**Background**
Small factories want a white six-axis bench robot for light assembly: fetching parts, inserting them and driving screws beside people's workplaces. The maker is a small robot builder with its own machine shop. Two fitters assemble each robot by hand. Tooling must be paid off within five years' output.

**Goals**
- Build 150 robots a year at a works cost of about 12,000 euros each.
- Carry 3 kg, tool included, on the tool flange at full stretch.
- Reach at least 600 mm from the shoulder's centre to the tool face.
- Return to a taught point within ±0.1 mm.
- Turn at least 270° on the foot.
- Move the joints nearest the foot at 130°/s or more, and the tool's own rotation at 300°/s or more.
- Hold its position when power fails. With drive power off, a person must be able to free any one joint by hand, but never by a single control.

**Constraints**
- Mass: 40 kg at most. One hoist hook sets the robot upright on its bench.
- Foot and column: within 180 × 350 mm of bench, over everything.
- The bench has a cable hole, with four M10 studs and two 6 mm dowels round it on a 114 mm circle. All supply and signal cables come up through that hole; none may leave the foot or column on the outside.
- A separate cabinet supplies 48 V at 25 A (1,200 W), 24 V for logic, 24 V for holding and releasing the joints, two stop lines and CAN. Nothing in the robot may exceed 48 V.
- Tool face: ISO 9409-1-31.5-4-M5. Beside it the tool needs a 15-way D-sub socket with 24 V, four outputs and four inputs.
- The robot works indoors on clean benches. No grease may reach the work.

**Design reasoning**

**Three kilograms at arm's length**

I start with the moment at the shoulder. Links of 300 and 295 mm, and 72 mm from the last bend to the flange, give 667 mm of reach. The payload then takes 3 × 9.81 × 0.667 = 19.6 N m. By my mass estimate the arm itself adds about 40, so the shoulder holds some 60 N m. A gripper's weight lies ahead of the flange; 150 mm ahead adds 4.4 and makes it 64.

A size 25 strain wave reducer is rated at 67 N m, with a peak of 157. That leaves 3 N m, less than my mass estimate may be out, so every kilogram far out on the arm now counts.

**Where the sixth axis goes**

The usual arrangement has waist, shoulder and elbow, then three axes in the wrist. It needs another small motor and reducer in the forearm, about 1.1 kg. Near the wrist they cost 1.1 × 9.81 × 0.595 = 6.4 N m, which takes the shoulder to 70 and past its rating.

So I put that axis at the shoulder: waist, shoulder roll and shoulder pitch cross in one point 380 mm above the bench. Elbow, wrist pitch and tool roll follow. The price is a dead position: at 90° of roll the pitch axis stands parallel to the waist, and one freedom is lost. The controller has to plan round it.

For the same reason the wrist's pitch motor sits behind the elbow, and a belt carries its motion forward. At the wrist, its 0.53 kg would cost the shoulder 2 N m more.

**Drives with a hole through them**

Cables must pass the joints inside, so waist, roll, pitch and elbow get hollow reducers. A motor in line with the roll reducer would block its 29 mm bore, and would end 35 mm behind the column's rim. Instead the roll motor stands upright in the column and the pitch motor hangs below the shoulder, each driving through a 30:45 bevel pair. The waist motor stands behind the vents and drives a 40:60 belt.

To save cost, all three joints use the same type of 300 W motor and the same type of reducer, 150:1 overall. The motor gives 0.95 × 150 × 0.7 = 100 N m against the reducer's 67. At 150°/s it turns at 3,750 rpm, below its limit of 5,000. A 160:1 reducer would need 5,200 rpm for the 130°/s asked.

The elbow has a 100 W motor, a mitre gearbox, a belt and a size 20 reducer: 0.32 × 160 × 0.7 = 36 N m against a rating of 34 and a load of about 21. Wrist pitch is rated at 7.8 N m for about 2, or 6.5 with the load 150 mm ahead, and tool roll at 3.5. Each reducer's own crossed roller bearing carries its joint, so I add no others; their tilting loads have still to be checked against the maker's ratings.

Belts and bevels all sit on the input side, where their play is divided by the reducer. A bevel's 0.12 mm of backlash at 33.75 mm radius, divided by 100, moves the flange 0.024 mm at full reach.

Each bevel pair runs in a closed case with an O-ring, a shaft seal and a relief valve. Another seal closes the nose round the tool flange.

**Cables that twist 300 degrees**

At the waist only 43 mm lie between the supply socket and the top of its tube. Twisting 150° there would be about 3,500°/m, which no cable bears. So the supply runs as flat cables, 2.3 turns round a drum in a tray under the foot's cover, and winds like a clock spring.

At roll, pitch and elbow, round cables pass through tubes that line the spinning bores. Coils and a loop give them length between clamps: 0.61, 0.56 and 0.51 m by my estimate. From mid-range that is 150/0.61 = 245, 110/0.56 = 195 and 125/0.51 = 245°/m, for cable rated at 360. Past the wrist, two leads run in an outside hose, since the compact reducer there has no bore.

**Shells for 150 a year**

Milled from solid, the turret would start as a block of 300 × 150 × 449 mm, or 55 kg of aluminium. Die casting wants tools that this volume can't repay. So turret, shoulder, upper arm with its cover, forearm and wrist barrel are sand cast in A356 and milled where they mate. Turret and shoulder have 5.5 mm walls. Castings need draft, and bosses or thicker rims for their threads.

Flat covers are laser-cut 5052 sheet. The back cover, saddle, nose and hose box are milled 6061; caps, tubes and pulleys are turned. The cable tray, cable guard and belt cover are sintered in PA12, which needs no tool. Only the motor cover gets a mould: it is a deep tub with 3 mm walls, and it comes out already cream. Its tool has 750 covers, five years' output, in which to pay for itself.

The base plate is S355 steel, because a dog in one piece with it is the waist's end stop. If the shoulder drive's full 157 N m tips the robot toward one stud, the opposite one, 114 mm away, sees 157/0.114 = 1,380 N; twice that would still be modest for M10.

The other large joints stop on 8 mm pins that swing in channelled rings. They and the waist have rubber buffers at their stops; wrist pitch has plain pins. A runaway at full speed and load crushes a buffer; buffer, pin seat and reducer then need attention. Whether the stop holds isn't shown: the blow on pins, cast seats and dog has to be worked out before release.

**Holding, freeing and lifting**

Every motor has a spring-applied brake. The back cover carries one release button for each axis, and a seventh that must be held with it. They work from the 24 V that stays on after a stop. The arm must be supported first. In case it isn't, a timer on the column's circuit board must let the buttons open a brake only in short pulses, so that the arm sinks in small steps instead of dropping. It isn't in the model yet; the pulses' length is to be tested under full load.

An M8 thread in the column's top takes an eye bolt. With the upper arm laid back and the forearm upright, I estimate the centre of mass 4 mm beside the thread and 123 below its seat, so the robot hangs within 2° of upright.

**Putting it together**

The waist reducer and base go into the turret first. Then the motor comes in through the open back on its stool, and a draw screw tightens the belt. Shoulder, forearm and wrist are built on the bench, and the tubes are pressed into bare links so that no reducer bearing takes the force. Cables are drawn through with their connectors on and clamped at mid-range; the remaining covers go on last.

The waist and elbow belts encircle the harness, so changing one means unplugging the cables and drawing them back. The wrist's two leads plug in behind the forearm's plate, which swings out with the wrist in place.

**Against the brief**

The model doesn't yet have three things that the robot needs before release: a supply set below 48 V with a braking resistor, the release buttons' timer, and the fence.

- Payload: not shown yet. At full stretch I estimate 60 N m against 67; with the load 150 mm ahead, the shoulder has 3 N m left and the wrist more than 1. The arm must be weighed, its sideways offset added at the roll axis, and weight taken off if either drive passes 67. The elbow's lasting torque falls to 22 N m at full speed, so it then holds that load, about 25 N m, only in short moves.
- Reach: met, 667 mm.
- Repeatability: to be tested.
- Turn on the foot: met, 300°.
- Speeds: met, 150°/s at waist and shoulder and 360°/s at the tool.
- Holding and release: each motor has a brake, and no single button frees one. To be tested: the shoulder's brakes must hold 64/150 = 0.43 N m at the motor, and a joint freed in pulses must still move by hand.
- Mass: about 35 kg, met by estimate; to be weighed.
- Hoisting: met by estimate; to be tried on the first robot.
- Foot and column: met, 153 × 314 mm over plugs and buttons.
- Bench and cable entry: met; threads, dowel holes and socket are all in the base plate.
- Supply: missed. No rail is fed above 48 V, but lowering the stretched arm at full speed returns 60 × 2.62 = 157 W before losses, and stopping it at the reducer's peak of 157 N m returns up to 157 × 2.62 = 411 W for a moment. An ordinary supply can't take that, so the rail rises. Before release, the supply must be set a little below 48 V and a braking resistor added that burns off what all the joints return when they stop together, before the rail passes 48. Its resistance, its heat and the voltage at which it switches in have to be worked out, then tested with the cabinet. The brakes' clamp lets their coils reach 24 + 24 = 48 V, with nothing left for tolerance, so it must be set lower. The motors' rated outputs already add up to 1,200 W before losses, so the controller must not ask full power of all six at once.
- Tool face: missed in one size. Four M5 threads on 31.5 mm, 5 mm pin and 20 mm recess are right, but the flange is 46.4 mm across and the standard's 40. It must be turned down and the gauge pin's hole in its rim moved, or the buyer asked whether the recess alone may centre his tools.
- Tool socket: met, 15 ways with 24 V, four outputs and four inputs.
- Grease: seals are in place; to be tested.
- Colour: missed, cream instead of white; the paint and all cream plastic parts must change, unless the buyer agrees to cream.
- Cable life: to be tested, since the twist figures assume that it spreads evenly.
- Cost: not costed. One type of drive for three joints, sand castings and tool-free printed parts serve it.
- Tooling payback: not costed; the motor cover's mould is the doubtful item.
- Room beside people: missed. With the arm folded back, the forearm's screw heads pass the column with only 2.3 mm to spare. That gap can crush a finger, and the flange reaches 1.7 m/s from the shoulder alone, over 3 with elbow and wrist. So the robot can't be released without a fence whose door drops the stop lines, so far off that the arm stands still before a hand can get to it; that distance has to be worked out, and the fence takes up bench room.

design.py (build123d, millimetres) builds the pieces and their assembly, and ends with product, the parts list, where each made piece names the folder of its shop programs. Its other words: bodies: what moves as one, the first standing still; joins: how the copies of a body hold; joints: a tree, each at 0 in the pose drawn; couples: gears, screws, belts and cables; cables: drawn only; order: each copy with the way it comes from, and how far; show: about six seconds of the product at work; stands: false if it is held, hung or bolted down; mounted: what a wall, door or bench holds; slings: cloth or cord fast to two bodies; carries: the load of its use; yearly: how many are made in a year; spec: the ratings, loads, sizes and flows of such a product; drives: what moves each axis; tools: tool points with their payload. Part 1 of 5:

FILE: design.py
"""Six-axis bench robot: waist, shoulder roll, shoulder pitch, elbow, wrist pitch and tool roll."""
import math
from collections import defaultdict
from functools import cache
from itertools import accumulate
from typing import NamedTuple

from build123d import *


# ---------------------------------------------------------------- skeleton
SHOULDER_H, ARM_L, FORE_L = 380, 300, 295
ROLL, PITCH, ELBOW, WRIST = 3.3, 44.6, 52.6, 6.4
ON_TURRET = Location()
ON_SHOULDER = Pos(0, 0, SHOULDER_H) * Rot(ROLL, 0, 0)
ON_ARM = ON_SHOULDER * Rot(0, -PITCH, 0)
ON_FORE = ON_ARM * Pos(ARM_L, 0, 0) * Rot(0, ELBOW, 0)
ON_WRIST = ON_FORE * Pos(FORE_L, 0, 0) * Rot(0, WRIST, 0)
PX, NX, PY, NY, PZ, NZ = (1, 0, 0), (-1, 0, 0), (0, 1, 0), (0, -1, 0), (0, 0, 1), (0, 0, -1)
CUT = Mode.SUBTRACT

# ---------------------------------------------------------------- shop standards
PITCH_OF = {3: 0.5, 4: 0.7, 5: 0.8, 6: 1, 8: 1.25, 10: 1.5}  # ISO metric coarse
CLEAR = {3: 3.4, 4: 4.5, 5: 5.5}
SINK = {3: 6.72, 4: 8.96}  # ISO 10642 heads
LEAD_IN, PLAY, GRIP, STEEL_GRIP = 0.5, 0.04, 0.0018, 0.05  # chamfer of a seat; what comes off a spigot; the share that is added to a pressed one, and what is added in steel
DOWEL_FLOAT, DOWEL_PLAY = 0.5, 0.02  # of two dowels the second stands in a slot that points at the first: its room each way along it, and across
SOFT_GRIP = 0.25  # how far a rubber rib is squeezed
WALL, INNER_R = 5.5, 4  # castings
PILOT, HUB_T, HUB_WALL = 3, 8, 5  # a reducer's output sits so deep in a hub so thick, inside a collar so wide
ZERO_D = 4  # each axis has a pair of reamed holes of this size; a gauge pin through both holds it at a known angle while its encoder is set


class Reducer(NamedTuple):
    """A closed strain wave unit: its flange seats on z = 0 and its output looks up."""
    od: float
    flange_t: float
    pcd: float
    bolts: int
    bolt: int
    body: float
    depth: float
    out_z: float
    out_d: float
    out_pcd: float
    out_bolts: int
    out_bolt: int
    in_z: float
    in_d: float
    in_pcd: float
    shaft: float
    bore: float
    tapped: bool = False


class Servo(NamedTuple):
    """A servo motor with brake and encoder: its flange seats on z = 0 and its shaft looks up."""
    side: float
    corner: float
    flange_t: float
    pcd: float
    bolt: int
    pilot: float
    pilot_h: float
    shaft: float
    shaft_l: float
    stator_l: float
    brake_l: float
    length: float
    socket_w: float
    socket_h: float
    socket_l: float


# ---------------------------------------------------------------- drives
SIZE25 = Reducer(115, 9, 102, 12, 4, 90, 27.5, 21, 76, 57, 12, 4, 33.5, 42, 35.5, 35, 29)
SIZE20 = Reducer(95, 8, 84, 12, 3, 74, 25.5, 19, 62, 46, 8, 4, 31.5, 34, 27.5, 26, 21)
SIZE14 = Reducer(64, 7, 57, 8, 3, 50, 26.5, 22, 40, 30, 8, 3, 32.5, 27, 20.5, 18, 0, True)
SIZE11 = Reducer(54, 6, 47, 6, 3, 40, 16, 18, 30, 13.5, 4, 3, 32, 8, 0, 8, 0)
OUT_PROUD, OUT_THREAD, IN_THREAD, SHAFT_PROUD = 4, 6, 4.5, 1
BIG = Servo(60, 78, 7, 70, 5, 50, 3, 14, 30, 64, 30, 114, 16, 12, 22)
SMALL = Servo(38, 50, 5, 45, 3, 30, 2.5, 8, 30, 42, 18, 72, 14, 5.5, 14)
KEY_W, KEY_UP, KEY_L, FLAT = 5, 2, 20, 0.5  # DIN 6885 key on the 14 shaft; flat on the small shafts
JOURNAL_D, JOURNAL_H, CENTRE_HOLE, CAP_SCREW_R = 17, 4.5, 12.5, 10  # the shoulder of the 14 shaft, and the depth of its M5 centre hole
MODULE, GEAR_N, PINION_N, FACE_W, BACKLASH = 1.5, 45, 30, 10, 0.12
SHIM_T = 0.5  # under each bevel gear and pinion; 0.2 to 0.8, picked to the mounting distance that is marked on it
GEAR_SEAT, GEAR_WEB, GEAR_PILOT, GEAR_RECESS = 28.5, 5.5, 4.5, 44  # from the cones' apex
PINION_BACK, PINION_WELL, PINION_WELL_D, PINION_HUB, PINION_SHIM_D = 64, 38.5, 20, 30, 24
END_WASHER = (5.5, 18, 2)  # DIN 440: bore, outside, thickness
APEX, MOTOR_DROP = SIZE25.in_z + SHIM_T + GEAR_SEAT, PINION_BACK + SHIM_T + JOURNAL_H
CASE_MOUTH, CASE_COLLAR, CASE_FLOOR, CASE_BACK = -21.5, -31, -48, -56.5  # the gear case, from its reducer's flange
CASE_COLLAR_D, CASE_D, CASE_ROOM, CASE_GAP, CASE_FILLET, NIPPLE_R = 99, 81, 73, 0.2, 8.5, 29
CASE_ROOF, CASE_ROOF_T, CASE_SEAT, CASE_FOOT = 20, 3, 59, 60  # its hood over the pinion, from the reducer's axis
O_CORD, O_GROOVE_W, O_GROOVE_DEEP, O_RING_Z = 2, 2.6, 1.6, -24.3
CASE_SEAL_OD, SEAL_W, SEAL_CONE = 37, 7, (1.3, 3.7)  # shaft seal 27 x 37 x 7; the cable tube's nose opens its lip with a cone of 20 degrees
RELIEF_ANGLE, DRAIN_X, PORT_THREAD = 145, 52, 5.5  # the relief valve beside the nipple, and the drain at the foot of the hood
STOP_D, STOP_GAP, STOP_FLOOR, STOP_DEEP, STOP_TURN = 8, 1, 3, 8, 15  # a link's pin swings in the channel of a stop ring; at the shoulder the stop stands midway between two screws
LINK_PIN_L, LINK_PIN_BOSS, LINK_PIN_BOSS_H = 24, 18, 20
BUFFER_FREE, LINK_BUFFER, WAIST_BUFFER = 2, (8, 16.5, STOP_DEEP), (10, 20, 10)  # an axis meets its buffer so many degrees beyond its range; width, length, thickness
WAIST_RANGE, ROLL_RANGE, PITCH_RANGE, ELBOW_RANGE, WRIST_RANGE = 150, 150, (-20, 200), 125, 120
BELT_PITCH, BELT_W, BELT_BACK, BELT_LAND = 3, 9, 0.8, 0.38  # HTD 3M
BELT_TOOTH = [(0.5, 1.05), (0.88, 0)]
GROOVE_D, GROOVE_DEEP, MOUTH_D, MOUTH_DEEP = 2, 1.28, 3, 0.6
PULLEY_W, PULLEY_PILOT, PULLEY_RIM, PULLEY_FACE = 9.5, 5, 1.2, 10.3
WAIST_TEETH, ELBOW_TEETH, WRIST_TEETH = (60, 40, 165), (48, 24, 92), (36, 24, 176)  # reducer, driver, belt
DRIVER_HUB, DRIVER_HUB_L = 28, 7.5
BOX, BOX_FACE, BOX_NECK, BOX_BOSS, BOX_IN_L, BOX_OUT_D, BOX_OUT_L = 25, 11, 24, 20, 38, 6, 29  # mitre gearbox, from where its shafts cross
BOX_EAR_W, BOX_EAR_T, BOX_SCREW_X, BOX_TRAVEL, BOX_PLAY = 12, 5.5, 18.5, 1, 0.1  # it slides so far each way in a guide along its input shaft, to tighten the belt
SPACER_D, SPACER_L, SPACER_HUB, SPACER_BORE_L = 19, 88, 20, 22  # the coupling between motor and gearbox, whose end float takes that travel
SLEEVE_D, SLEEVE_SCREW = 15, 7
WASHERS = {4: (4.3, 9, 2), 5: (5.3, 10, 1)}  # bore, outside, thickness; the M4 one is thick, to bridge the holes that a gearbox slides in
TUBE_GAP, TUBE_WALL, TUBE_COLLAR, SHOULDER_TUBE_OUT, ELBOW_TUBE_OUT, SHAFT_ROOM = 1, 1.5, 1.5, 25.5, 6, SHAFT_PROUD + 0.5
THICK, THIN, EARTH, BAND, RIBBON, BEND = 6, 4.5, 2.5, 1.8, 1.5, 3.3  # the cables' diameters, or thicknesses; a bend's radius in diameters
FLEX_R = 24  # the bundle's bends from one service coil to the other
LARGE_CORE, SMALL_CORE = 4.2, 3.6  # of 4 and 2.5 mm2

# ---------------------------------------------------------------- base plate
BASE_D, BASE_T, BASE_RECESS, BASE_FLOOR, BASE_HUB, BASE_PCD, BASE_THREAD = 134, 12, 92, 8, 5, 114, 8  # studs in blind threads hold it on the bench, which has a hole for the plug
SOCKET_M, SOCKET_THREAD, SOCKET_RIM, SOCKET_RIM_T, SOCKET_DEEP = 25, 8, 29, 1.5, 26
SOCKET_HEAD, SOCKET_HEAD_Z, SOCKET_ROOM, SOCKET_STEM, TUBE_THREAD, KEY_PIN = 42, 0.2, 29, 25, SOCKET_THREAD + 2, (3, 4)  # the socket's tube: its head is pressed into the plate and keyed by a pin
DRUM_D, DRUM_TOP, DRUM_SEAT, DRUM_BORE, GATE_W, GATE_R = 40, 70.5, 23, 19, 8, 12  # the waist's flat cables leave the drum by a curved gate
TRAY_D, TRAY_WALL, TRAY_LOW, TRAY_T, TRAY_TOP, TRAY_OUTLET = 130, 1.3, 65, 1.2, 71, -45  # and lie round it in a tray, like a clock spring
TRAY_SKIRT, TRAY_BELT_GAP, TRAY_LEG, TRAY_LEG_D, COIL_TURNS = (82, 86), 66, (-59, 43), 9, 2.3  # the coil winds in or out by 185 degrees
STOP_R, DOG_R, DOG_W, DOG_TOP = 63.5, (58.5, 66.5), 12, 22  # a dog on the plate meets the buffers in a lug under the foot
STOP_LUG, STOP_LUG_Z, STOP_LUG_CHANNEL = (-78, -52, -24, 24, 5), BASE_T + 1.5, 12
WAIST_ZERO_ANGLE, WAIST_ZERO_Z = 70, 7

# ---------------------------------------------------------------- turret
FOOT_R, FOOT_Z, FOOT_H = 75, 2, 72
COLUMN_BACK, COLUMN_FRONT, COLUMN_H, COLUMN_ARCH, COLUMN_CORNER = -225, -118, 451, 160, 15
GUSSET_R, GUSSET_T = 38, 12
BOSS_D, BOSS_FACE = 122, -94
VENT_W, VENT_PITCH, VENT_N, VENT_ROWS = 3.5, 9.2, 6, [(98, 160), (167, 229)]
FOOT_COVER_T, FOOT_SCREW_R, FOOT_SCREW_X = 1.5, 71.5, (-74, -5)
BACK_T, BACK_INSET, BACK_EDGE, BACK_SKIN = 12, 1, 3, 3
CREST_HALF, CREST_UP, CREST_ARCH, CREST_R, CREST_BLEND = 66, 4, 210, 7, 5  # the back cover's top stands above the column's
BACK_SCREW_Y, BACK_SCREW_Z, BACK_SCREW_PITCH, BACK_SCREW_N = 68, 45, 41.5, 10
FRONT_HOLE_Y, FRONT_HOLE_DZ, SPARE_HOLES = 56, 37, [(-60, 250), (40, 250)]
FRONT_PLUG, SIDE_PLUGS = (57, 100), [(-186, 401, 10), (-150, 252, 14)]
WAIST_SEAT, DECK_LOW, DECK_TOP = BASE_HUB + SIZE25.out_z, 24, 34
FOOT_LIP, TRAY_LIP, TRAY_LIP_X, BACK_LIP, LIP_T = 13, 7.5, -70, 11, 8
FOOT_SEAT_X, TRAY_PAD, TRAY_PAD_D = -78, DECK_TOP + 2, 11  # the foot's rim as far back as this, and the pads of the tray's legs, are milled to height from the reducer's seat
EYE_AT, EYE_SEAT_W, EYE_THREAD, EYE_BOSS, EYE_BOSS_H = (-146, 50, 438.5), 21, 14, 20, 21  # for an eye bolt DIN 580 M8, over the centre of mass in the travel pose
RELEASE_Z, RELEASE_PITCH, BUTTON_M, BUTTON_THREAD, BUTTON_DEEP, BUTTON_TAB, BUTTON_TAB_W = 404, 20, 12, 12, 23, 2.5, 2.2  # the brakes' release buttons in the back cover
ROLL_SEAT, ROLL_HUB, ROLL_HUB_D, BRACKET_PAD, PAD_Z = -113, -128, 116, -131, (306, 353)
STOOL_T, STOOL_L, STOOL_IN, STOOL_OUT, STOOL_TOP = 3, 66, 36, 59, 78
STOOL_SCREW_X, STOOL_SCREW_Y, STOOL_TRAVEL, CLINCH_HOLE = (-23, 0), 52, 4, 6.4  # the belt's pull lifts the stool's rear
TAB_W, TAB_END, POST_W, DRAW_Z = 20, 51, 16, 60  # a draw screw through a post on the deck pulls the stool's tab, level with the belt
DECK_CLAMP, CARRIER_CLAMP_Y, CARRIER_CLAMP_Z = (-131, 54), 42.5, 288  # where the cables are held
BRACKET_T, BRACKET_W, BRACKET_L, BRACKET_BAR, EAR_W, EAR_TOP, BRACKET_DOWEL = MOTOR_DROP - CASE_SEAT, 74, 75, 14, 15, 351, 20
CARRIER_X, CARRIER_T, CARRIER_W, CARRIER_Z, LUG_Y, LUG_Z, LUG_W = -207, 3, 124, (82, 387), 56, (110, 290), 14
NOTCH_Y, NOTCH_Z = 32, (186, 218)  # the motors' cables pass the carrier here
EARTH_Y, EARTH_Z, EARTH_LUG_T, EARTH_LUG_L, LOCK_T, EARTH_BOSS = 56, 92, 0.8, 14, 0.5, 12
BOARD_W, BOARD_H, BOARD_T, BOARD_Z, BOARD_EDGE, STANDOFF = 110, 88, 1.6, 342, 4.5, 5
BLOCK_Z, BLOCK_W, BLOCK_H, BLOCK_SCREW = 94, 24, 18, 41  # terminal block
BLOCK_PITCHES, FUSE_BODY, FUSE_BLADE, FUSE_SUNK = [8] * 4 + [5] * 8, (3.6, 10.9, 8.8), 7.5, 4.5  # its ways for power and signals; the first two take a mini blade fuse ISO 8820-3
SERVO_Z, SERVO_L, SERVO_W, SERVO_T, SERVO_CASE, SERVO_SCREW = (150, 254), 110, 56, 3, (96, 44, 16), (51.5, 22)  # the two servo drivers
SERVO_AXIS_PITCH, SERVO_FEED, SERVO_SOCKET_W, SERVO_SOCKET_H = 36, 24, 18, 10  # their sockets; a motor cable's plug passes the shoulder's tube
ROLL_ZERO = (56, 48)  # from the roll axis, with the shoulder upright

# ---------------------------------------------------------------- shoulder
SH_NEAR, SH_FAR, SH_REAR, SH_FRONT = -52, 114, -114, 67
SH_TOP, SH_ARCH, SH_CORNER, SH_UNDER, SH_BOTTOM = 82, 215, 12, -69, -143
SH_MID = (SH_NEAR + SH_FAR) / 2
NECK_Y, NECK_R, NECK_REAR, SH_DRAFT = 3, 28, -67, 0.03
SH_RECESS, ROLL_OUT = 126, ROLL_SEAT + SIZE25.out_z
PLATE_T, PLATE_EDGE, SH_LIP = 2, 4.5, 10
SH_SCREW_Z, SH_SCREW_PITCH, SH_SCREW_ARCH = 55, 39.5, 37
SH_PLUG = (87, 23, 13)
PITCH_SEAT, PITCH_HUB, PITCH_HUB_D, PITCH_BOSS, PITCH_BOSS_D = 111, 101, 128, 121, 124
SHELF_LOW, SHELF_TOP, SHELF_CABLE, GROMMET_D = -71, -60, -45, 20
SH_EARTH, PITCH_ZERO = (-76, -20, 45), 50  # the earth screw; the zero holes, so far from the pitch axis both ways, with the arm upright
SH_CLAMP_Z, SH_LUGS_TURN = -49, -135  # the cables' clamp on the rear wall; the earth lugs look away from the coil
SH_LOOP_X, SH_LOOP_Y, SH_LOOP_Z = 36, (-34, 15), (-35, 38)  # the cables' loop from that clamp to the pitch axis, clear of the grease nipple
ROLL_COIL_R, ROLL_COIL_X, ROLL_COIL_TURNS, ROLL_COIL_DIP = 27, (-100, -42), (0.75, 1.25), 13  # the roll's service coil: radius at its crown; root and crown; turns up to the crown and back; dip toward the wall
TONGUE_X, TONGUE_W, TONGUE_T, TONGUE_END, COVER_SCREW_Z = 47, 12, 6, -165, -157
COVER_TOP, COVER_BOTTOM = (-62, 68, 5, 112), (-52, 61, 12, 102)
COVER_GAP, COVER_STRAIGHT, COVER_END, COVER_WALL, COVER_R, COVER_EDGE = 0.5, -167, -283, 3, 9, 7
COVER_DRAFT = math.tan(math.radians(0.6))  # of the upright band under the rim
SLOT_Y, SLOT_Z, SLOT_W = (17, 100), (-173, -185), 6

# ---------------------------------------------------------------- upper arm
ARM_HALF, ARM_ENDS, ARM_ARCH, ARM_CORNER, ARM_DRAFT = 69, (-68, 365), 220, 22, 0.021
ARM_THICK, ARM_THIN, ARM_SEAM, ARM_FAR, ARM_STEP, ARM_EDGE = 123, 152, 203, 243, (128, 135), 3
ARM_SCREW_X, ARM_SCREW_Z, ARM_BOSS = 169, 52, 16
ARM_FAR_SCREWS = (85, 327)
ARM_WALL, ARM_VENT, ARM_BAND_W, ARM_BAND_T = 5, (40, 221, 6), 12, 1.5  # a band round the cover stands proud of the seam
ARM_RECESS, ELBOW_RECESS, ELBOW_SEAT, ARM_FLOOR_T, ARM_EARTH = 118, 104, 160, 7, (75, 141, 0)
ARM_OUT, ELBOW_OUT = PITCH_SEAT + SIZE25.out_z, ELBOW_SEAT + SIZE20.out_z
CLAMP_X, CLAMP_Y, CLAMP_BOSS, CLAMP_H, CLAMP_BORE, CLAMP_W, CLAMP_STUD = 150, 170, 12, 33, 11.6, 9, 6.5  # the cables' clamp in the arm, on a boss
ELBOW_COIL_R, ELBOW_COIL_Y, ELBOW_COIL_TURNS = 35, (185, 231), (0.5, 1)  # the elbow's service coil, likewise

# ---------------------------------------------------------------- forearm
FORE_HALVES, FORE_END, FORE_CORNER = [(-46, 56), (0, 54), (230, 36)], 331, 22
FORE_REAR = FORE_HALVES[0][0]
FORE_NEAR, FORE_SEAM, FORE_FAR, FORE_DRAFT = 81, 120, 140, 0.019  # plate, screws and caps swing past the column's side
FORE_SCREW_X, FORE_SCREW_PITCH, FORE_SCREW_N, FORE_SCREW_EDGE = -1, 42, 6, 3.6
FORE_WALL, FORE_WEB, FORE_STEP, FORE_HEAD, FORE_PLATE_END = 7, 115, 54, 252, 255.5
ELBOW_BOSS, ELBOW_FLOOR, BOX_SEAT, WRIST_SEAT = 102, 135.5, 117, 96
ELBOW_ZERO, WRIST_ZERO = (45, -40), (-27, 27)  # from their axes, with the elbow square and the wrist straight
WRIST_STOP_R, WRIST_PIN_D, WRIST_PIN_L, WRIST_PIN_IN, OVERRUN = 37, 4, 10, 5.5, 10  # a pin in the saddle meets one of two in the forearm, so many degrees beyond the range
BOND_X, BOND_Y = 120, FORE_WEB + 0.5  # the earth screw on its bare spot
GUARD_X, GUARD_Y, GUARD_HALF, GUARD_WALL, GUARD_HOLE = (-37, 46), (88, 122), 16, 2, 21  # the channel that keeps the cables off the couplings and the pulley
GUARD_T, GUARD_TONGUE, GUARD_SCREW_X, MOUTH_CLAMP_Y = 3, (90, 9), (58, 82), 115  # its tongue on the web, and the clamp at the mouth of the elbow's tube
LOW_CLAMP_H, LEAD_CLAMP_X, BREAK_X, BREAK_Z, LOOP_X = 12, 140, 174, 13, (216, 226)  # the wrist's two leads are clamped, turn in a loop and plug in behind the plate
SOCKET_D, PLUG_D, PLUG_L, PLUG_IN = 11, 9, 18, 10  # their in-line connectors pass every bore on their way
MOTOR_Y, MOTOR_Z = BOX_SEAT - BOX_FACE, 27.5
LEAD_R, LEAD_W, LEAD_L = (SMALL.side + SMALL.socket_h) / 2, 6.5, 15.5  # the slot that a small motor's plug passes
CAP_D, CAP_BORE, CAP_END, CAP_GAP, CAP_EDGE = 54, 51, 3, 0.3, 2
BELT_COVER_WALL, BELT_COVER_EDGE, BELT_COVER_SCREWS = 2.5, 5, (130, 190, 250)
COLLAR_D, COLLAR_END, COLLAR_SCREW, COLLAR_FLANGE, COLLAR_FLANGE_T, COLLAR_CONE = 39, 57, 20, 50, 6, (2.4, 7)
HOSE_D, HOSE_ROOT, HOSE_BORE, HOSE_PITCH = 32, 29, 26, 5
SWIVEL_CUFF, SWIVEL_PLAY, CLIP_Y, CLIP_WIRE = 18, 0.2, 68, 2  # a clip in its groove keeps the forearm's cuff in, and lets it swivel
HOSE_CUFF, CUFF_GROOVE = 13, 4.4  # the cuff in the hose box
PAIR = 2.5  # half the pitch of two thin cables
HOSE_WAY = [(8, -1, -10), (33, -64, -28), (74, -113, -38), (137, -147, -31), (191, -143, -5), (226, -110, 28), (241, -54, 56)]

# ---------------------------------------------------------------- wrist
SADDLE_X, SADDLE_HALF, SADDLE_LIP, SADDLE_Y, SADDLE_FLOOR = (-81, 23), 34.5, 3, (22, 76), 58
PAD_X, PAD_HALF, PAD_Y, PAD_SCREW_X, PAD_SCREW_Z = (-70, -30), 20, 38, (-64, -36), 14
WIRE_X, WIRE_Y, WIRE_D = -50, 46, 14  # the way from the hose box into the barrel
BARREL_D, BARREL_REAR, BARREL_FRONT, BARREL_TAPER = 66, -107, 7.5, -66
SQUARE, SQUARE_T, SQUARE_R, SQUARE_SCREW, CAP_FLANGE_T = 58, 4, 3, 24, 3
RING_D, RING_REAR, RING_T, RING_PCD, RING_SPIGOT, SPIGOT_L, RING_BORE = 76, -6, 3.5, 68, 55, 2, 44
RING_ANGLES = (67.5, 112.5, 135, 157.5, 202.5, 225, 247.5, 292.5)
RING_PIN, RING_PIN_IN = (3, 14), 5.5  # a dowel at the top clocks the nose
RIB_X, RIB_HALF, RIB_FOOT, RIB_HOLES = -62, 9.5, 17, (-54.5, -30.5, -18)
TOOL_SEAT, TOOL_MOTOR, TOOL_WALL, BARREL_ROOM = -6, -81, 6, 54
NOSE_REAR, NOSE_FLANGE, NOSE_END, NOSE_D, NOSE_FILLET = BARREL_FRONT + RING_T, 4, 71.5, 61, 6.5
WING_Y, WING_WALL, WING_DEEP, WING_INNER, WING_R, GROOVE = 51, 2.5, 20, 55, 2.2, 6.4
NOSE_HOLE_X, NOSE_HOLE_Z, NOSE_HOLE_D = (59.5, 67), 11, 6.5
NOSE_SPOT_Y, NOSE_DRILL = -26, 5  # each mouth is a milled spot face, on whose floor the drill starts square
SPINDLE_D, NOSE_SEAL_OD, NOSE_SEAL_X, TOOL_ZERO_X = 35, 47, 48.5, 64  # the reducer's own bearing carries the spindle; a shaft seal 35 x 47 x 7 closes the nose
FLANGE_D, FLANGE_HEAD, FLANGE_END, FLANGE_FLOOR = 46.4, 56, 72, 19
FLANGE_BEVEL, FLANGE_NOTCH, FLANGE_NOTCH_ANGLE = (4, 1.8), (4, 3), 62  # round its face; a notch in the bevel, its width and depth
ISO_PCD, ISO_RECESS, ISO_PIN, ISO_PIN_ANGLE = 31.5, 20, (5, 10), 35  # ISO 9409-1-31.5-4-M5
DSUB_Y, DSUB_SCREW, DSUB_FLANGE_T, DSUB_BACK = 42, 16.65, 1, 4  # D-sub DA-15; its mating ribbon plug stays below the flange's face
DSUB_L, DSUB_W, DSUB_ROOM, DSUB_WIRE = 28.5, 11.5, 10, 11  # room for its back and the soldered cores
HOSE_BOX_X, HOSE_BOX_BACK, HOSE_BOX_TOP, HOSE_BOX_CHIN, HOSE_BOX_FOOT = (-81, -41), 71, 81, 43, 36
HOSE_X, HOSE_Y, HOSE_Z, HOSE_SCREW_Y = sum(HOSE_BOX_X) / 2, 6, 62, 14
HOSE_BOX_SCREWS = [(-74, 64), (-49, 64)]


# ---------------------------------------------------------------- sketches and features
def frame(origin, up, x=None):
    return Location(Plane(origin, z_dir=up) if x is None else Plane(origin, x, up))


def point(place, x=0, y=0, z=0):
    return tuple(round(v, 4) for v in (place * Pos(x, y, z)).position)


def polar(r, angle):
    return r * math.cos(math.radians(angle)), r * math.sin(math.radians(angle))


def circle_of(place, pcd, count, z=0, start=0):
    return [point(place, *polar(pcd / 2, start + 360 * k / count), z) for k in range(count)]


def disc(d, *centres):
    with BuildSketch() as sketch:
        with Locations(*(centres or [(0, 0)])):
            Circle(d / 2)
    return sketch.sketch


def panel(a0, a1, b0, b1, r=0):
    with BuildSketch() as sketch:
        with Locations(((a0 + a1) / 2, (b0 + b1) / 2)):
            Rectangle(abs(a1 - a0), abs(b1 - b0))
        if r:
            fillet(sketch.vertices(), r)
    return sketch.sketch


def outline(*corners):
    """A polygon; a third number rounds that corner."""
    with BuildSketch() as sketch:
        with BuildLine():
            Polyline(*[c[:2] for c in corners], close=True)
        make_face()
        for c in corners:
            if len(c) > 2:
                fillet(sketch.vertices().sort_by_distance((*c[:2], 0))[0], c[2])
    return sketch.sketch


def slots(w, *ends):
    with BuildSketch() as sketch:
        for a, b in ends:
            SlotCenterPoint(((a[0] + b[0]) / 2, (a[1] + b[1]) / 2), b, w)
    return sketch.sketch


def arched(left, right, peak, radius, corner, *lower):
    """Upright sides under a flat arch; lower: the corners below, from left to right."""
    spring = peak - radius + math.sqrt(radius ** 2 - (right - left) ** 2 / 4)
    with BuildSketch() as sketch:
        with BuildLine():
            Polyline((left, spring), *[c[:2] for c in lower], (right, spring))
            ThreePointArc((right, spring), ((left + right) / 2, peak), (left, spring))
        make_face()
        for c in [(left, spring, corner), (right, spring, corner), *lower]:
            if len(c) > 2:
                fillet(sketch.vertices().sort_by_distance((*c[:2], 0))[0], c[2])
    return sketch.sketch


def at_y(y, sketch):
    return Plane.XZ.offset(-y) * sketch


def along_x(sketch, x0, x1, mode=Mode.ADD):
    return extrude(Plane.YZ.offset(x0) * sketch, x1 - x0, dir=PX, mode=mode)


def along_y(sketch, y0, y1, mode=Mode.ADD):
    return extrude(at_y(y0, sketch), y1 - y0, dir=PY, mode=mode)


def along_z(sketch, z0, z1, mode=Mode.ADD):
    return extrude(Plane.XY.offset(z0) * sketch, z1 - z0, dir=PZ, mode=mode)


def turned(*section):
    """The section (radius, height) revolved about z."""
    with BuildPart() as body:
        revolve(Plane.XZ * outline(*section), Axis.Z)
    return body.part


def eased(*section):
    """A section whose corners with a third number are chamfered by it."""
    out = []
    for k, c in enumerate(section):
        if len(c) == 2:
            out.append(c)
            continue
        for other in (section[k - 1], section[(k + 1) % len(section)]):
            share = c[2] / math.dist(c[:2], other[:2])
            out.append((c[0] + (other[0] - c[0]) * share, c[1] + (other[1] - c[1]) * share))
    return out


class Holes(NamedTuple):
    """Like holes, entered from the side that way points to."""
    name: str
    way: tuple
    at: list
    d: float
    deep: float
    kind: str = "drill"  # drill, tap, ream; seat (bored H7) and recess (milled) have flat floors
    through: bool = False
    head: tuple = ()  # counterbore: diameter and depth; countersink: diameter
    shallow: bool = False  # a blind thread close to the far face has a flat floor

    @property
    def drilled(self):
        """A blind thread's core hole goes some pitches deeper."""
        return self.deep + ((1.6 if self.shallow else 4) * PITCH_OF[self.d] if self.kind == "tap" and not self.through else 0)

    def section(self):
        r, top = self.d / 2, 0 if self.head or self.kind in ("seat", "recess") else 0.2
        mouth = [(r, top)]
        if self.kind == "seat":
            mouth = [(r + LEAD_IN, 0), (r, -LEAD_IN)]
        elif len(self.head) == 1:
            mouth = [(self.head[0] / 2, 0), (r, r - self.head[0] / 2)]
        elif self.head:
            mouth = [(self.head[0] / 2, 0), (self.head[0] / 2, -self.head[1]), (r, -self.head[1])]
        core = r - PITCH_OF[self.d] / 2 if self.drilled > self.deep else 0
        foot = [(core, -self.deep), (core, -self.drilled)] if core else []
        return [(0, top), *mouth, (r, -self.deep), *foot, (0, -self.drilled)]

    def screws(self, lift=0):
        """Where screws sit: lift above the mouth, or down in the counterbore."""
        return [frame(p, self.way) * Pos(0, 0, lift - (self.head[1] if len(self.head) > 1 else 0)) for p in self.at]

    def threads(self):
        return [{"male": False, "d": self.d, "pitch": PITCH_OF[self.d], "from": list(p), "to": [a - self.deep * b for a, b in zip(p, self.way)]} for p in self.at]


def table(*rows):
    return {row.name: row for row in rows}


def drill(rows):
    for row in rows.values():
        tool = turned(*row.section())
        with Locations(*[frame(p, row.way) for p in row.at]):
            add(tool, mode=CUT)


def pitch_r(teeth):
    return teeth * BELT_PITCH / (2 * math.pi)


def centres(teeth):
    """The distance between two pulleys at which their belt is taut."""
    r1, r2, c = pitch_r(teeth[0]), pitch_r(teeth[1]), teeth[2] * BELT_PITCH / 2
    for _ in range(30):
        a = math.asin((r1 - r2) / c)
        c = (teeth[2] * BELT_PITCH - r1 * (math.pi + 2 * a) - r2 * (math.pi - 2 * a)) / (2 * math.cos(a))
    return c


# ---------------------------------------------------------------- where the drives sit on their links
WAIST_MOTOR_X = -centres(WAIST_TEETH)
ELBOW_BOX_X = math.sqrt(centres(ELBOW_TEETH) ** 2 - MOTOR_Z ** 2)
WRIST_BOX_X = FORE_L - math.sqrt(centres(WRIST_TEETH) ** 2 - MOTOR_Z ** 2)
WAIST_UNIT = frame((0, 0, WAIST_SEAT), NZ, NX)
WAIST_MOTOR = frame((WAIST_MOTOR_X, 0, STOOL_TOP), NZ, PX)
ROLL_UNIT = frame((ROLL_SEAT, 0, SHOULDER_H), PX, NZ)
ROLL_OUTPUT = frame((ROLL_SEAT, 0, 0), PX, NZ)
PITCH_UNIT = frame((0, PITCH_SEAT, 0), PY, NZ)
BEVEL_MOTOR = frame((MOTOR_DROP, 0, -APEX), NX, PZ)  # seen from its reducer
ELBOW_OUTPUT = frame((ARM_L, ELBOW_SEAT, 0), PY, PX)
ELBOW_UNIT = frame((0, ELBOW_SEAT, 0), PY, (ELBOW_BOX_X, 0, MOTOR_Z))
WRIST_UNIT = frame((FORE_L, WRIST_SEAT, 0), NY, (WRIST_BOX_X - FORE_L, 0, -MOTOR_Z))
WRIST_OUTPUT = frame((0, WRIST_SEAT, 0), NY, PX)
FORE_MOTORS = [frame((FORE_REAR, MOTOR_Y, s * MOTOR_Z), PX, (0, -s, 0)) for s in (1, -1)]  # their sockets face each other
BOXES = [Pos(ELBOW_BOX_X, MOTOR_Y, MOTOR_Z), Pos(WRIST_BOX_X, MOTOR_Y, -MOTOR_Z)]
TOOL_UNIT = frame((TOOL_SEAT, 0, 0), PX, NY)
TOOL_MOTOR_AT = frame((TOOL_MOTOR, 0, 0), PX, NZ)


def tube_head(unit):
    return unit.shaft + 3


def flange_holes(name, unit, place, way, deep, through):
    return Holes(name, way, circle_of(place, unit.pcd, unit.bolts), unit.bolt, deep, "tap", through)


def motor_holes(name, motor, places, way, deep):
    """A small motor is screwed to its wall; the screws of a large one pass through, into the gear case."""
    at = [p for place in places for p in circle_of(place, motor.pcd, 4, start=45)]
    return Holes(name, way, at, motor.bolt, deep, "tap", True) if motor == SMALL else Holes(name, way, at, CLEAR[motor.bolt], deep, through=True)


def zero_hole(name, way, at, deep, through=True):
    return Holes(name, way, [at], ZERO_D, deep, "ream", through)


def dowel_slot(d, first, second):
    """The slot for the second of two dowels; it takes up the scatter of their distance."""
    way = (Vector(first) - Vector(second)).normalized() * DOWEL_FLOAT
    return slots(d + DOWEL_PLAY, [tuple(Vector(second) + s * way)[:2] for s in (1, -1)])


def lead_slot(place):
    """The two centres of the slot in front of a small motor's socket."""
    return [point(place, s * (LEAD_L - LEAD_W) / 2, LEAD_R) for s in (1, -1)]


class Stop(NamedTuple):
    """A pin or dog of that width swings at radius r, so far each way from +x; a buffer lies in each end of its channel."""
    r: float
    reach: float
    width: float
    buffer: tuple

    @property
    def face(self):
        return self.reach + BUFFER_FREE + math.degrees(math.asin(self.width / 2 / self.r))

    @property
    def end(self):
        """The angle of the centre of a buffer's round end."""
        return self.face + 2 * math.degrees(math.asin((self.buffer[1] - self.buffer[0] / 2) / 2 / self.r))

    def channel(self, w, start=0):
        """All of it, or its two ends from that angle on."""
        end = self.end - math.degrees((w - self.buffer[0]) / 2 / self.r)
        with BuildSketch() as sketch:
            for a, b in [(start, end), (-end, -start)] if start else [(-end, end)]:
                with BuildLine(mode=Mode.PRIVATE) as middle:
                    CenterArc((0, 0), self.r, a, b - a)
                SlotArc(middle.wire(), w)
        return sketch.sketch

    def buffers(self, z):
        return [frame((*polar(self.r, s * self.end), z), PZ, Vector(polar(self.r, s * self.face)) - Vector(polar(self.r, s * self.end))) for s in (1, -1)]


WAIST_STOP = Stop(STOP_R, WAIST_RANGE, DOG_W, WAIST_BUFFER)
LINK_STOPS = {unit: Stop((unit.body + STOP_D) / 2, reach, STOP_D, LINK_BUFFER) for unit, reach in ((SIZE25, ROLL_RANGE), (SIZE20, ELBOW_RANGE))}
SCREWS_TURNED = Rot(0, 0, STOP_TURN)


def link_floor(unit):
    """The floor of the trough in which a link takes the reducer's stop ring, from the reducer's seat."""
    return unit.flange_t + STOP_FLOOR + STOP_DEEP + STOP_GAP


def trough(unit, d, *centre):
    return disc(d, *centre) - disc(unit.out_d + 2 * HUB_WALL, *centre)


SH_FLOOR, ARM_FLOOR, ARM_ELBOW_FLOOR = ROLL_SEAT + link_floor(SIZE25), PITCH_SEAT + link_floor(SIZE25), ELBOW_SEAT + link_floor(SIZE20)
SH_WALL = ROLL_OUT + HUB_T + 1.5


def link_pins(name, unit, place, way, *angles):
    """Blind holes round a hub, for pins that reach down into the channel of the reducer's stop ring."""
    return Holes(name, way, [point(place, *polar(LINK_STOPS[unit].r, a), link_floor(unit)) for a in angles], STOP_D, LINK_PIN_L + LEAD_IN - STOP_DEEP - STOP_GAP, "ream")


def hub_holes(name, unit, place, way):
    """The hub that bolts to a reducer's output: pilot, seat of the cable tube, screw holes."""
    return [Holes(name + " pilot", way, [point(place, z=unit.out_z - PILOT)], unit.out_d, PILOT, "seat"),
            Holes(name + " tube seat", way, [point(place, z=unit.out_z)], tube_head(unit), HUB_T + 2, "seat", True),
            Holes(name + " screws", way, circle_of(place, unit.out_pcd, unit.out_bolts, unit.out_z), CLEAR[unit.out_bolt], HUB_T + 2, through=True)]


# ---------------------------------------------------------------- base plate and cable tubes
SOCKET_SEAT, TUBE_SEAT, KEY_PIN_AT = SOCKET_RIM + 0.4, BASE_HUB - SHAFT_ROOM, (SOCKET_HEAD / 2, 0)


def base_section(*rim):
    """rim: what stands on the top, from the outside inward."""
    return eased((SOCKET_HEAD / 2, 0, LEAD_IN), (BASE_D / 2, 0, LEAD_IN), (BASE_D / 2, BASE_T - LEAD_IN), (DOG_R[1], BASE_T), *rim, (BASE_RECESS / 2, BASE_T, LEAD_IN), (BASE_RECESS / 2, BASE_FLOOR),
                 (SIZE25.out_d / 2, BASE_FLOOR, LEAD_IN), (SIZE25.out_d / 2, BASE_HUB), (SIZE25.shaft / 2 + 1, BASE_HUB), (SIZE25.shaft / 2 + 1, TUBE_SEAT), (SOCKET_HEAD / 2, TUBE_SEAT))


WAIST_ZERO_WAY = (*polar(1, WAIST_ZERO_ANGLE), 0)
BASE_HOLES = table(
    Holes("output screws", NZ, circle_of(Location(), SIZE25.out_pcd, SIZE25.out_bolts), CLEAR[4], BASE_HUB, through=True, head=(SINK[4],)),
    Holes("bench studs", NZ, circle_of(Location(), BASE_PCD, 4, start=45), 10, BASE_THREAD, "tap", shallow=True),
    Holes("bench dowels", PZ, circle_of(Location(), BASE_PCD, 2, BASE_T, 90), 6, BASE_T, "ream", True),
    Holes("key pin", PZ, [(*KEY_PIN_AT, BASE_HUB)], KEY_PIN[0], BASE_HUB, "ream", True),
    zero_hole("waist zero", WAIST_ZERO_WAY, (*polar(BASE_D / 2, WAIST_ZERO_ANGLE), WAIST_ZERO_Z), 8, False))


def stop_dog():
    return (disc(2 * DOG_R[1]) - disc(2 * DOG_R[0])) & panel(0, BASE_D, -DOG_W / 2, DOG_W / 2)


def make_base_plate():
    with BuildPart() as plate:
        add(turned(*base_section()))
        along_z(stop_dog(), BASE_T, DOG_TOP)
        drill(BASE_HOLES)
    return plate.part


def tube_section(unit, out, wall, nose):
    """Lines the spinning bore of a reducer; z = 0 is the reducer's output face. nose: the fall and the length of its leading edge."""
    r, head, end, top = unit.bore / 2 - TUBE_GAP, round(tube_head(unit) * (1 + GRIP), 2) / 2, -unit.out_z - unit.in_z - out, HUB_T + TUBE_COLLAR
    return eased((r - wall, end, 0.4), (r - nose[0], end), (r, end + nose[1]), (r, SHAFT_ROOM), (head, SHAFT_ROOM, LEAD_IN), (head, HUB_T), (head + 2, HUB_T), (head + 2, top, 0.3), (r - wall, top, 1))


def socket_tube_section():
    r, head, neck, thread = SIZE25.bore / 2 - TUBE_GAP, (SOCKET_HEAD + STEEL_GRIP) / 2, (DRUM_SEAT - PLAY) / 2, SOCKET_RIM_T + TUBE_THREAD
    return eased((SOCKET_SEAT / 2, SOCKET_HEAD_Z), (head, SOCKET_HEAD_Z, 0.3), (head, TUBE_SEAT, LEAD_IN), (r, TUBE_SEAT), (r, SOCKET_ROOM + 3), (SOCKET_STEM / 2, SOCKET_ROOM + 5), (SOCKET_STEM / 2, TRAY_LOW),
                 (neck, TRAY_LOW), (neck, DRUM_TOP, 0.4), (DRUM_BORE / 2, DRUM_TOP, 0.8), (DRUM_BORE / 2, SOCKET_ROOM + 2.5), (r - TUBE_WALL, SOCKET_ROOM), (r - TUBE_WALL, thread),
                 (SOCKET_M / 2, thread), (SOCKET_M / 2, SOCKET_RIM_T), (SOCKET_SEAT / 2, SOCKET_RIM_T))


SHOULDER_TUBE, ELBOW_TUBE = tube_section(SIZE25, SHOULDER_TUBE_OUT, TUBE_WALL + 1, SEAL_CONE), tube_section(SIZE20, ELBOW_TUBE_OUT, TUBE_WALL, (0.4, 0.4))
SOCKET_TUBE, DRUM_FLAT, GATE_AT = socket_tube_section(), DRUM_SEAT / 2 - FLAT, Rot(0, 0, 90 - 360 * COIL_TURNS)
TRAY_FLOOR, COIL_IN, COIL_OUT = TRAY_LOW + TRAY_T, (DRUM_D + GATE_W) / 2, (TRAY_D - GATE_W) / 2
TRAY_LEGS = [(TRAY_LEG[0], s * TRAY_LEG[1]) for s in (1, -1)]
DRUM_SECTION = eased((DRUM_SEAT / 2, TRAY_LOW, 0.3), (DRUM_D / 2, TRAY_LOW, 0.3), (DRUM_D / 2, DRUM_TOP, 0.4), (DRUM_SEAT / 2, DRUM_TOP, 0.3))
DRUM_HOLES = table(Holes("set screw", NX, [(-DRUM_D / 2, 0, (TRAY_LOW + DRUM_TOP) / 2)], 3, (DRUM_D - DRUM_SEAT) / 2 + 0.5, "tap", True))

def drum_gate():
    """Leads from the bore out along the drum's rim."""
    with BuildSketch() as gate:
        with BuildLine(mode=Mode.PRIVATE) as middle:
            CenterArc((COIL_IN - GATE_R, 0), GATE_R, 180, 180)
        SlotArc(middle.wire(), GATE_W)
    return GATE_AT * gate.sketch


def make_shoulder_tube():
    return turned(*SHOULDER_TUBE)


def make_elbow_tube():
    return turned(*ELBOW_TUBE)


def key_notch():
    return slots(KEY_PIN[0] + PLAY, (KEY_PIN_AT, (KEY_PIN_AT[0] + KEY_PIN[0], 0)))


def make_socket_tube():
    """The base socket is screwed tight into it on the bench, while its cables still hang free; they are potted last, in the drum."""
    with BuildPart() as tube:
        add(turned(*SOCKET_TUBE))
        along_z(key_notch(), 0, TUBE_SEAT, CUT)
        along_z(panel(-DRUM_D, -DRUM_FLAT, -DRUM_D, DRUM_D), TRAY_LOW, DRUM_TOP, CUT)
        along_z(drum_gate(), TRAY_FLOOR, DRUM_TOP, CUT)
    return tube.part


def make_cable_drum():
    """A set screw on the tube's flat keys it."""
    with BuildPart() as drum:
        add(turned(*DRUM_SECTION))
        along_z(drum_gate(), TRAY_FLOOR, DRUM_TOP, CUT)
        drill(DRUM_HOLES)
    return drum.part


def make_cable_tray():
    """Stands on the waist's reducer and on two legs, over pulley and belt; the foot cover is its lid."""
    r = TRAY_D / 2
    with BuildPart() as tray:
        along_z(disc(TRAY_SKIRT[1]), WAIST_SEAT + SIZE25.depth, TRAY_LOW)
        along_z(disc(TRAY_SKIRT[0]), WAIST_SEAT + SIZE25.depth, TRAY_LOW, CUT)
        along_z(panel(-r, 0, -TRAY_BELT_GAP / 2, TRAY_BELT_GAP / 2), WAIST_SEAT + SIZE25.depth, TRAY_LOW, CUT)
        along_z(disc(TRAY_D + 2 * TRAY_WALL), TRAY_LOW, TRAY_TOP)
        along_z(panel(TRAY_OUTLET, 0, r - GATE_W - TRAY_WALL, r + TRAY_WALL), TRAY_LOW, TRAY_TOP)
        along_z(slots(TRAY_LEG_D, *[((0.8 * x, 0.8 * y), (x, y)) for x, y in TRAY_LEGS]), TRAY_LOW - 3, TRAY_FLOOR)
        along_z(disc(TRAY_LEG_D, *TRAY_LEGS), TRAY_PAD, TRAY_FLOOR)
        along_z(disc(TRAY_D), TRAY_FLOOR, TRAY_TOP, CUT)
        along_z(panel(TRAY_OUTLET, 0, r - GATE_W, r), TRAY_FLOOR, TRAY_TOP, CUT)
        along_z(disc(DRUM_D + 2), TRAY_LOW, TRAY_FLOOR, CUT)
        along_z(disc(CLEAR[4], *TRAY_LEGS), TRAY_PAD, TRAY_FLOOR, CUT)
    return tray.part


# ---------------------------------------------------------------- gear cases and stop rings, seen from their reducers
CASE_END, CASE_SOCKET_END, CASE_SEAL_D = -APEX - CASE_FOOT / 2, -SIZE25.depth - LEAD_IN, SIZE25.bore - 2 * TUBE_GAP
CASE_MOTOR = frame((CASE_SEAT, 0, -APEX), PX, PZ)
CASE_HOLES = table(
    Holes("reducer socket", PZ, [(0, 0, CASE_MOUTH)], SIZE25.body + 2 * CASE_GAP, CASE_MOUTH - CASE_SOCKET_END, "seat"),
    Holes("gear room", PZ, [(0, 0, CASE_SOCKET_END)], CASE_ROOM, CASE_SOCKET_END - CASE_FLOOR, "recess"),
    Holes("seal seat", PZ, [(0, 0, CASE_FLOOR)], CASE_SEAL_OD, SEAL_W, "seat"),
    Holes("tube hole", PZ, [(0, 0, CASE_FLOOR - SEAL_W)], CASE_SEAL_D + 3, CASE_FLOOR - SEAL_W - CASE_BACK, "recess", True),
    Holes("grease nipple", NZ, [(-NIPPLE_R, 0, CASE_BACK)], 6, CASE_FLOOR - CASE_BACK, "tap", True),
    Holes("relief valve", NZ, [(*polar(NIPPLE_R, RELIEF_ANGLE), CASE_BACK)], 6, CASE_FLOOR - CASE_BACK, "tap", True),
    Holes("drain plug", NY, [(DRAIN_X, -CASE_FOOT / 2, -APEX)], 6, (CASE_FOOT - BIG.pilot) / 2 + 0.5, "tap", True),
    Holes("pinion room", PX, [point(CASE_MOTOR)], BIG.pilot, CASE_SEAT - CASE_ROOF - CASE_ROOF_T, "recess"),
    Holes("motor screws", PX, circle_of(CASE_MOTOR, BIG.pcd, 4, start=45), BIG.bolt, 10, "tap"))


def case_section(d=0):
    """The hood alone, or with the round body of that diameter."""
    with BuildSketch() as sketch:
        add(panel(CASE_ROOF, CASE_SEAT, -CASE_FOOT / 2, CASE_FOOT / 2))
        if d:
            Circle(d / 2)
            fillet([v for v in sketch.vertices() if CASE_ROOF < v.X < CASE_SEAT - 1], CASE_FILLET)
    return sketch.sketch


def make_gear_case():
    """Shuts a bevel pair in its grease: an O-ring seals it on the reducer, a shaft seal on the cable tube, and sealant on the motor's plate and the link's hub."""
    # It is greased with the drain open, by which the old grease leaves; in use the relief valve keeps it under 0.15 bar.
    with BuildPart() as case:
        along_z(case_section(CASE_COLLAR_D), CASE_COLLAR, CASE_MOUTH)
        along_z(case_section(CASE_D), CASE_BACK, CASE_COLLAR)
        along_z(case_section(), CASE_END, CASE_BACK)
        drill(CASE_HOLES)
        along_z(disc(SIZE25.body + 2 * O_GROOVE_DEEP), O_RING_Z - O_GROOVE_W / 2, O_RING_Z + O_GROOVE_W / 2, CUT)
    return case.part


def make_gear_shim():
    with BuildPart() as shim:
        with BuildSketch():
            Circle(SIZE25.in_d / 2 - 0.1)
            Circle(SIZE25.bore / 2, mode=CUT)
            with PolarLocations(SIZE25.in_pcd / 2, 6):
                Circle(CLEAR[3] / 2, mode=CUT)
        extrude(amount=SHIM_T)
    return shim.part


def make_pinion_shim():
    with BuildPart() as shim:
        with BuildSketch():
            Circle(PINION_SHIM_D / 2)
            add([disc(BIG.shaft + 0.2), panel(0, BIG.shaft / 2 + KEY_UP + 0.5, -KEY_W / 2 - 0.2, KEY_W / 2 + 0.2)], mode=CUT)
        extrude(amount=SHIM_T)
    return shim.part


PITCH_PIN_ANGLE = ROLL_RANGE - (PITCH_RANGE[1] - PITCH_RANGE[0]) / 2  # two pins shorten the swing in the same ring
STOP_RING_H = STOP_FLOOR + STOP_DEEP


def stop_ring_section(unit):
    """z = 0 lies on the reducer's flange."""
    bore = unit.body / 2 + 0.2
    return eased((bore, 0, 0.3), (unit.od / 2, 0, 0.3), (unit.od / 2, STOP_RING_H, 0.3), (bore, STOP_RING_H, 0.3))


def stop_channel(unit):
    """The link's pin swings in it; the metal between its ends is the stop."""
    return LINK_STOPS[unit].channel(STOP_D + 2 * LEAD_IN)


def stop_ring_holes(unit):
    at = lambda z: circle_of(Location(), unit.pcd, unit.bolts, z, STOP_TURN if unit == SIZE25 else 0)
    return table(Holes("wells", PZ, at(STOP_RING_H), 2 * unit.bolt + 2.2, STOP_DEEP, "flat"), Holes("screws", PZ, at(STOP_FLOOR), CLEAR[unit.bolt], STOP_FLOOR, through=True, head=(SINK[unit.bolt],)))


def stop_ring(unit):
    with BuildPart() as ring:
        add(turned(*stop_ring_section(unit)))
        along_z(stop_channel(unit), STOP_FLOOR, STOP_RING_H, CUT)
        drill(stop_ring_holes(unit))
    return ring.part


def make_shoulder_stop_ring():
    return stop_ring(SIZE25)


def make_elbow_stop_ring():
    return stop_ring(SIZE20)


def buffer_pad(wide, long, thick):
    """Its round end meets the stop. An overrun at full speed and load squeezes it to about half; it is then changed."""
    with BuildPart() as pad:
        with BuildSketch():
            Circle(wide / 2)
            add(panel(0, long - wide / 2, -wide / 2, wide / 2))
        extrude(amount=thick)
        fillet(pad.edges().filter_by(Axis.Z).group_by(Axis.X)[-1], 0.5)
    return pad.part


def make_link_buffer():
    return buffer_pad(*LINK_BUFFER)


def make_waist_buffer():
    return buffer_pad(*WAIST_BUFFER)


# ---------------------------------------------------------------- turret
def foot_plan(inset=0, rear=COLUMN_BACK, corner=0):
    r = FOOT_R - inset
    with BuildSketch() as plan:
        with BuildLine():
            Polyline((0, r), (rear, r), (rear, -r), (0, -r))
            ThreePointArc((0, -r), (r, 0), (0, r))
        make_face()
        if corner:
            fillet(plan.vertices().group_by(Axis.X)[0], corner)
    return plan.sketch


def column_section(inset=0, low=FOOT_Z, r=0):
    half = FOOT_R - inset
    return arched(-half, half, COLUMN_H - inset, COLUMN_ARCH - inset, max(COLUMN_CORNER - inset, 9), *[(y, low, r) if r else (y, low) for y in (-half, half)])


def turret_outside(stock=0):
    with BuildPart() as body:
        along_z(foot_plan(rear=COLUMN_FRONT), FOOT_Z - stock, FOOT_H)
        along_z(foot_plan(rear=FOOT_SEAT_X), DECK_TOP, FOOT_H + stock)
        along_x(column_section(low=FOOT_Z - stock), COLUMN_BACK - stock, COLUMN_FRONT)
        with BuildSketch(mode=Mode.PRIVATE) as gusset:
            add(panel(COLUMN_FRONT, COLUMN_FRONT + GUSSET_R, FOOT_H, FOOT_H + GUSSET_R))
            add(disc(2 * GUSSET_R, (COLUMN_FRONT + GUSSET_R, FOOT_H + GUSSET_R)), mode=CUT)
        for y in (-FOOT_R, FOOT_R - GUSSET_T):
            along_y(gusset.sketch, y, y + GUSSET_T)
        along_x(disc(BOSS_D, (0, SHOULDER_H)), COLUMN_FRONT, BOSS_FACE + stock)
    return body.part


def turret_room(stock=0):
    """The hollow of column and foot above and below the deck, with its openings."""
    rear, front = COLUMN_BACK + LIP_T, COLUMN_FRONT - WALL
    with BuildPart() as column:
        along_x(column_section(WALL, DECK_TOP, INNER_R + 1), rear, front)
        fillet(column.edges().group_by(Axis.X)[-1], INNER_R)
    with BuildPart() as foot:
        along_z(foot_plan(WALL, front - 20), DECK_TOP, FOOT_H - WALL)
        fillet([e for e in foot.edges() if e.center().X > front - 19 and e.length > 40], INNER_R + 1)
    with BuildPart() as room:
        add([column.part, foot.part])
        along_x(column_section(BACK_LIP, DECK_TOP, 5), COLUMN_BACK - stock - 1, rear)
        along_z(foot_plan(FOOT_LIP, COLUMN_FRONT), FOOT_H - WALL, FOOT_H + stock + 1)
        along_z(foot_plan(TRAY_LIP, TRAY_LIP_X), FOOT_H - 2 * WALL, FOOT_H + stock + 1)
        along_x(panel(FOOT_LIP - FOOT_R, FOOT_R - FOOT_LIP, FOOT_H - 20, FOOT_H), front - 10, COLUMN_FRONT)
        along_x(panel(-FOOT_R, FOOT_R, *PAD_Z), BRACKET_PAD - 2, front + 1, CUT)  # pad of the roll motor's bracket
        along_z(disc(TRAY_PAD_D, *TRAY_LEGS), DECK_TOP, TRAY_PAD + stock, CUT)
        along_x(disc(ROLL_HUB_D, (0, SHOULDER_H)), ROLL_HUB, front + 1, CUT)
        along_z(slots(EYE_BOSS, (EYE_AT[:2], (EYE_AT[0], FOOT_R))), EYE_AT[2] - EYE_BOSS_H, COLUMN_H, CUT)
        along_z(panel(EYE_SEAT[0] - WALL, COLUMN_FRONT, EYE_SEAT_Y - WALL, FOOT_R + WALL, 5), EYE_AT[2] - WALL, COLUMN_H, CUT)  # the roof under the eye bolt's seat
        along_x(slots(POST_W, ((0, DECK_LOW), (0, DRAW_Z))), COLUMN_BACK - stock - 1, rear, CUT)
        for z in LUG_Z:  # lugs of the carrier, each fed by a rib from the back's rim
            for s in (1, -1):
                along_x(panel(s * (LUG_Y - 4.5), s * (FOOT_R + 6), z - LUG_W / 2, z + LUG_W / 2, 5), CARRIER_X - 2, CARRIER_X + 7, CUT)
                along_x(panel(s * (FOOT_R - BACK_LIP), s * (FOOT_R + 6), z - LUG_W / 2, z + LUG_W / 2, 2), rear, CARRIER_X - 2, CUT)
        for s in (1, -1):  # ribs that feed the gussets' roots from the deck
            along_z(panel(front, front + GUSSET_T, s * (FOOT_R - BACK_LIP), s * (FOOT_R + 6), 2), DECK_TOP, FOOT_H, CUT)
        along_z(disc(SIZE25.body - 6), DECK_LOW - 1, DECK_TOP + 1)
        along_x(disc(SIZE25.body - 6, (0, SHOULDER_H)), BRACKET_PAD - 3, ROLL_SEAT + 2)
        along_x(disc(SIZE25.od - 5, (0, SHOULDER_H)), ROLL_SEAT + 2, BOSS_FACE + stock + 1)
    with BuildPart() as skirt:
        along_z(foot_plan(WALL, COLUMN_BACK + WALL, INNER_R + 1), FOOT_Z - stock - 1, DECK_LOW)
        fillet(skirt.edges().group_by(Axis.Z)[-1], 3)
        along_z(panel(*STOP_LUG), STOP_LUG_Z - stock, DECK_LOW, CUT)
    return room.part + skirt.part


BACK_SCREWS = [(s * BACK_SCREW_Y, BACK_SCREW_Z + k * BACK_SCREW_PITCH) for k in range(BACK_SCREW_N) for s in (1, -1)] + [(0, COLUMN_H - FOOT_R + BACK_SCREW_Y), (0, (DECK_LOW + DECK_TOP) / 2)]
FOOT_SCREWS = [(x, s * FOOT_SCREW_R) for x in FOOT_SCREW_X for s in (1, -1)] + [(FOOT_SCREW_R, 0)]
BRACKET_LOW = SHOULDER_H - MOTOR_DROP
BRACKET_SCREWS = [(s * FRONT_HOLE_Y, SHOULDER_H - FRONT_HOLE_DZ) for s in (1, -1)]
BRACKET_DOWELS = [(BRACKET_PAD, s * BRACKET_DOWEL, BRACKET_LOW + BRACKET_T / 2) for s in (1, -1)]
CARRIER_SCREWS = [(s * LUG_Y, z) for z in LUG_Z for s in (1, -1)]
STOOL_SCREWS = [(x, s * STOOL_SCREW_Y) for x in STOOL_SCREW_X for s in (1, -1)]
STOP_ROOF = STOP_LUG_Z + WAIST_BUFFER[2]
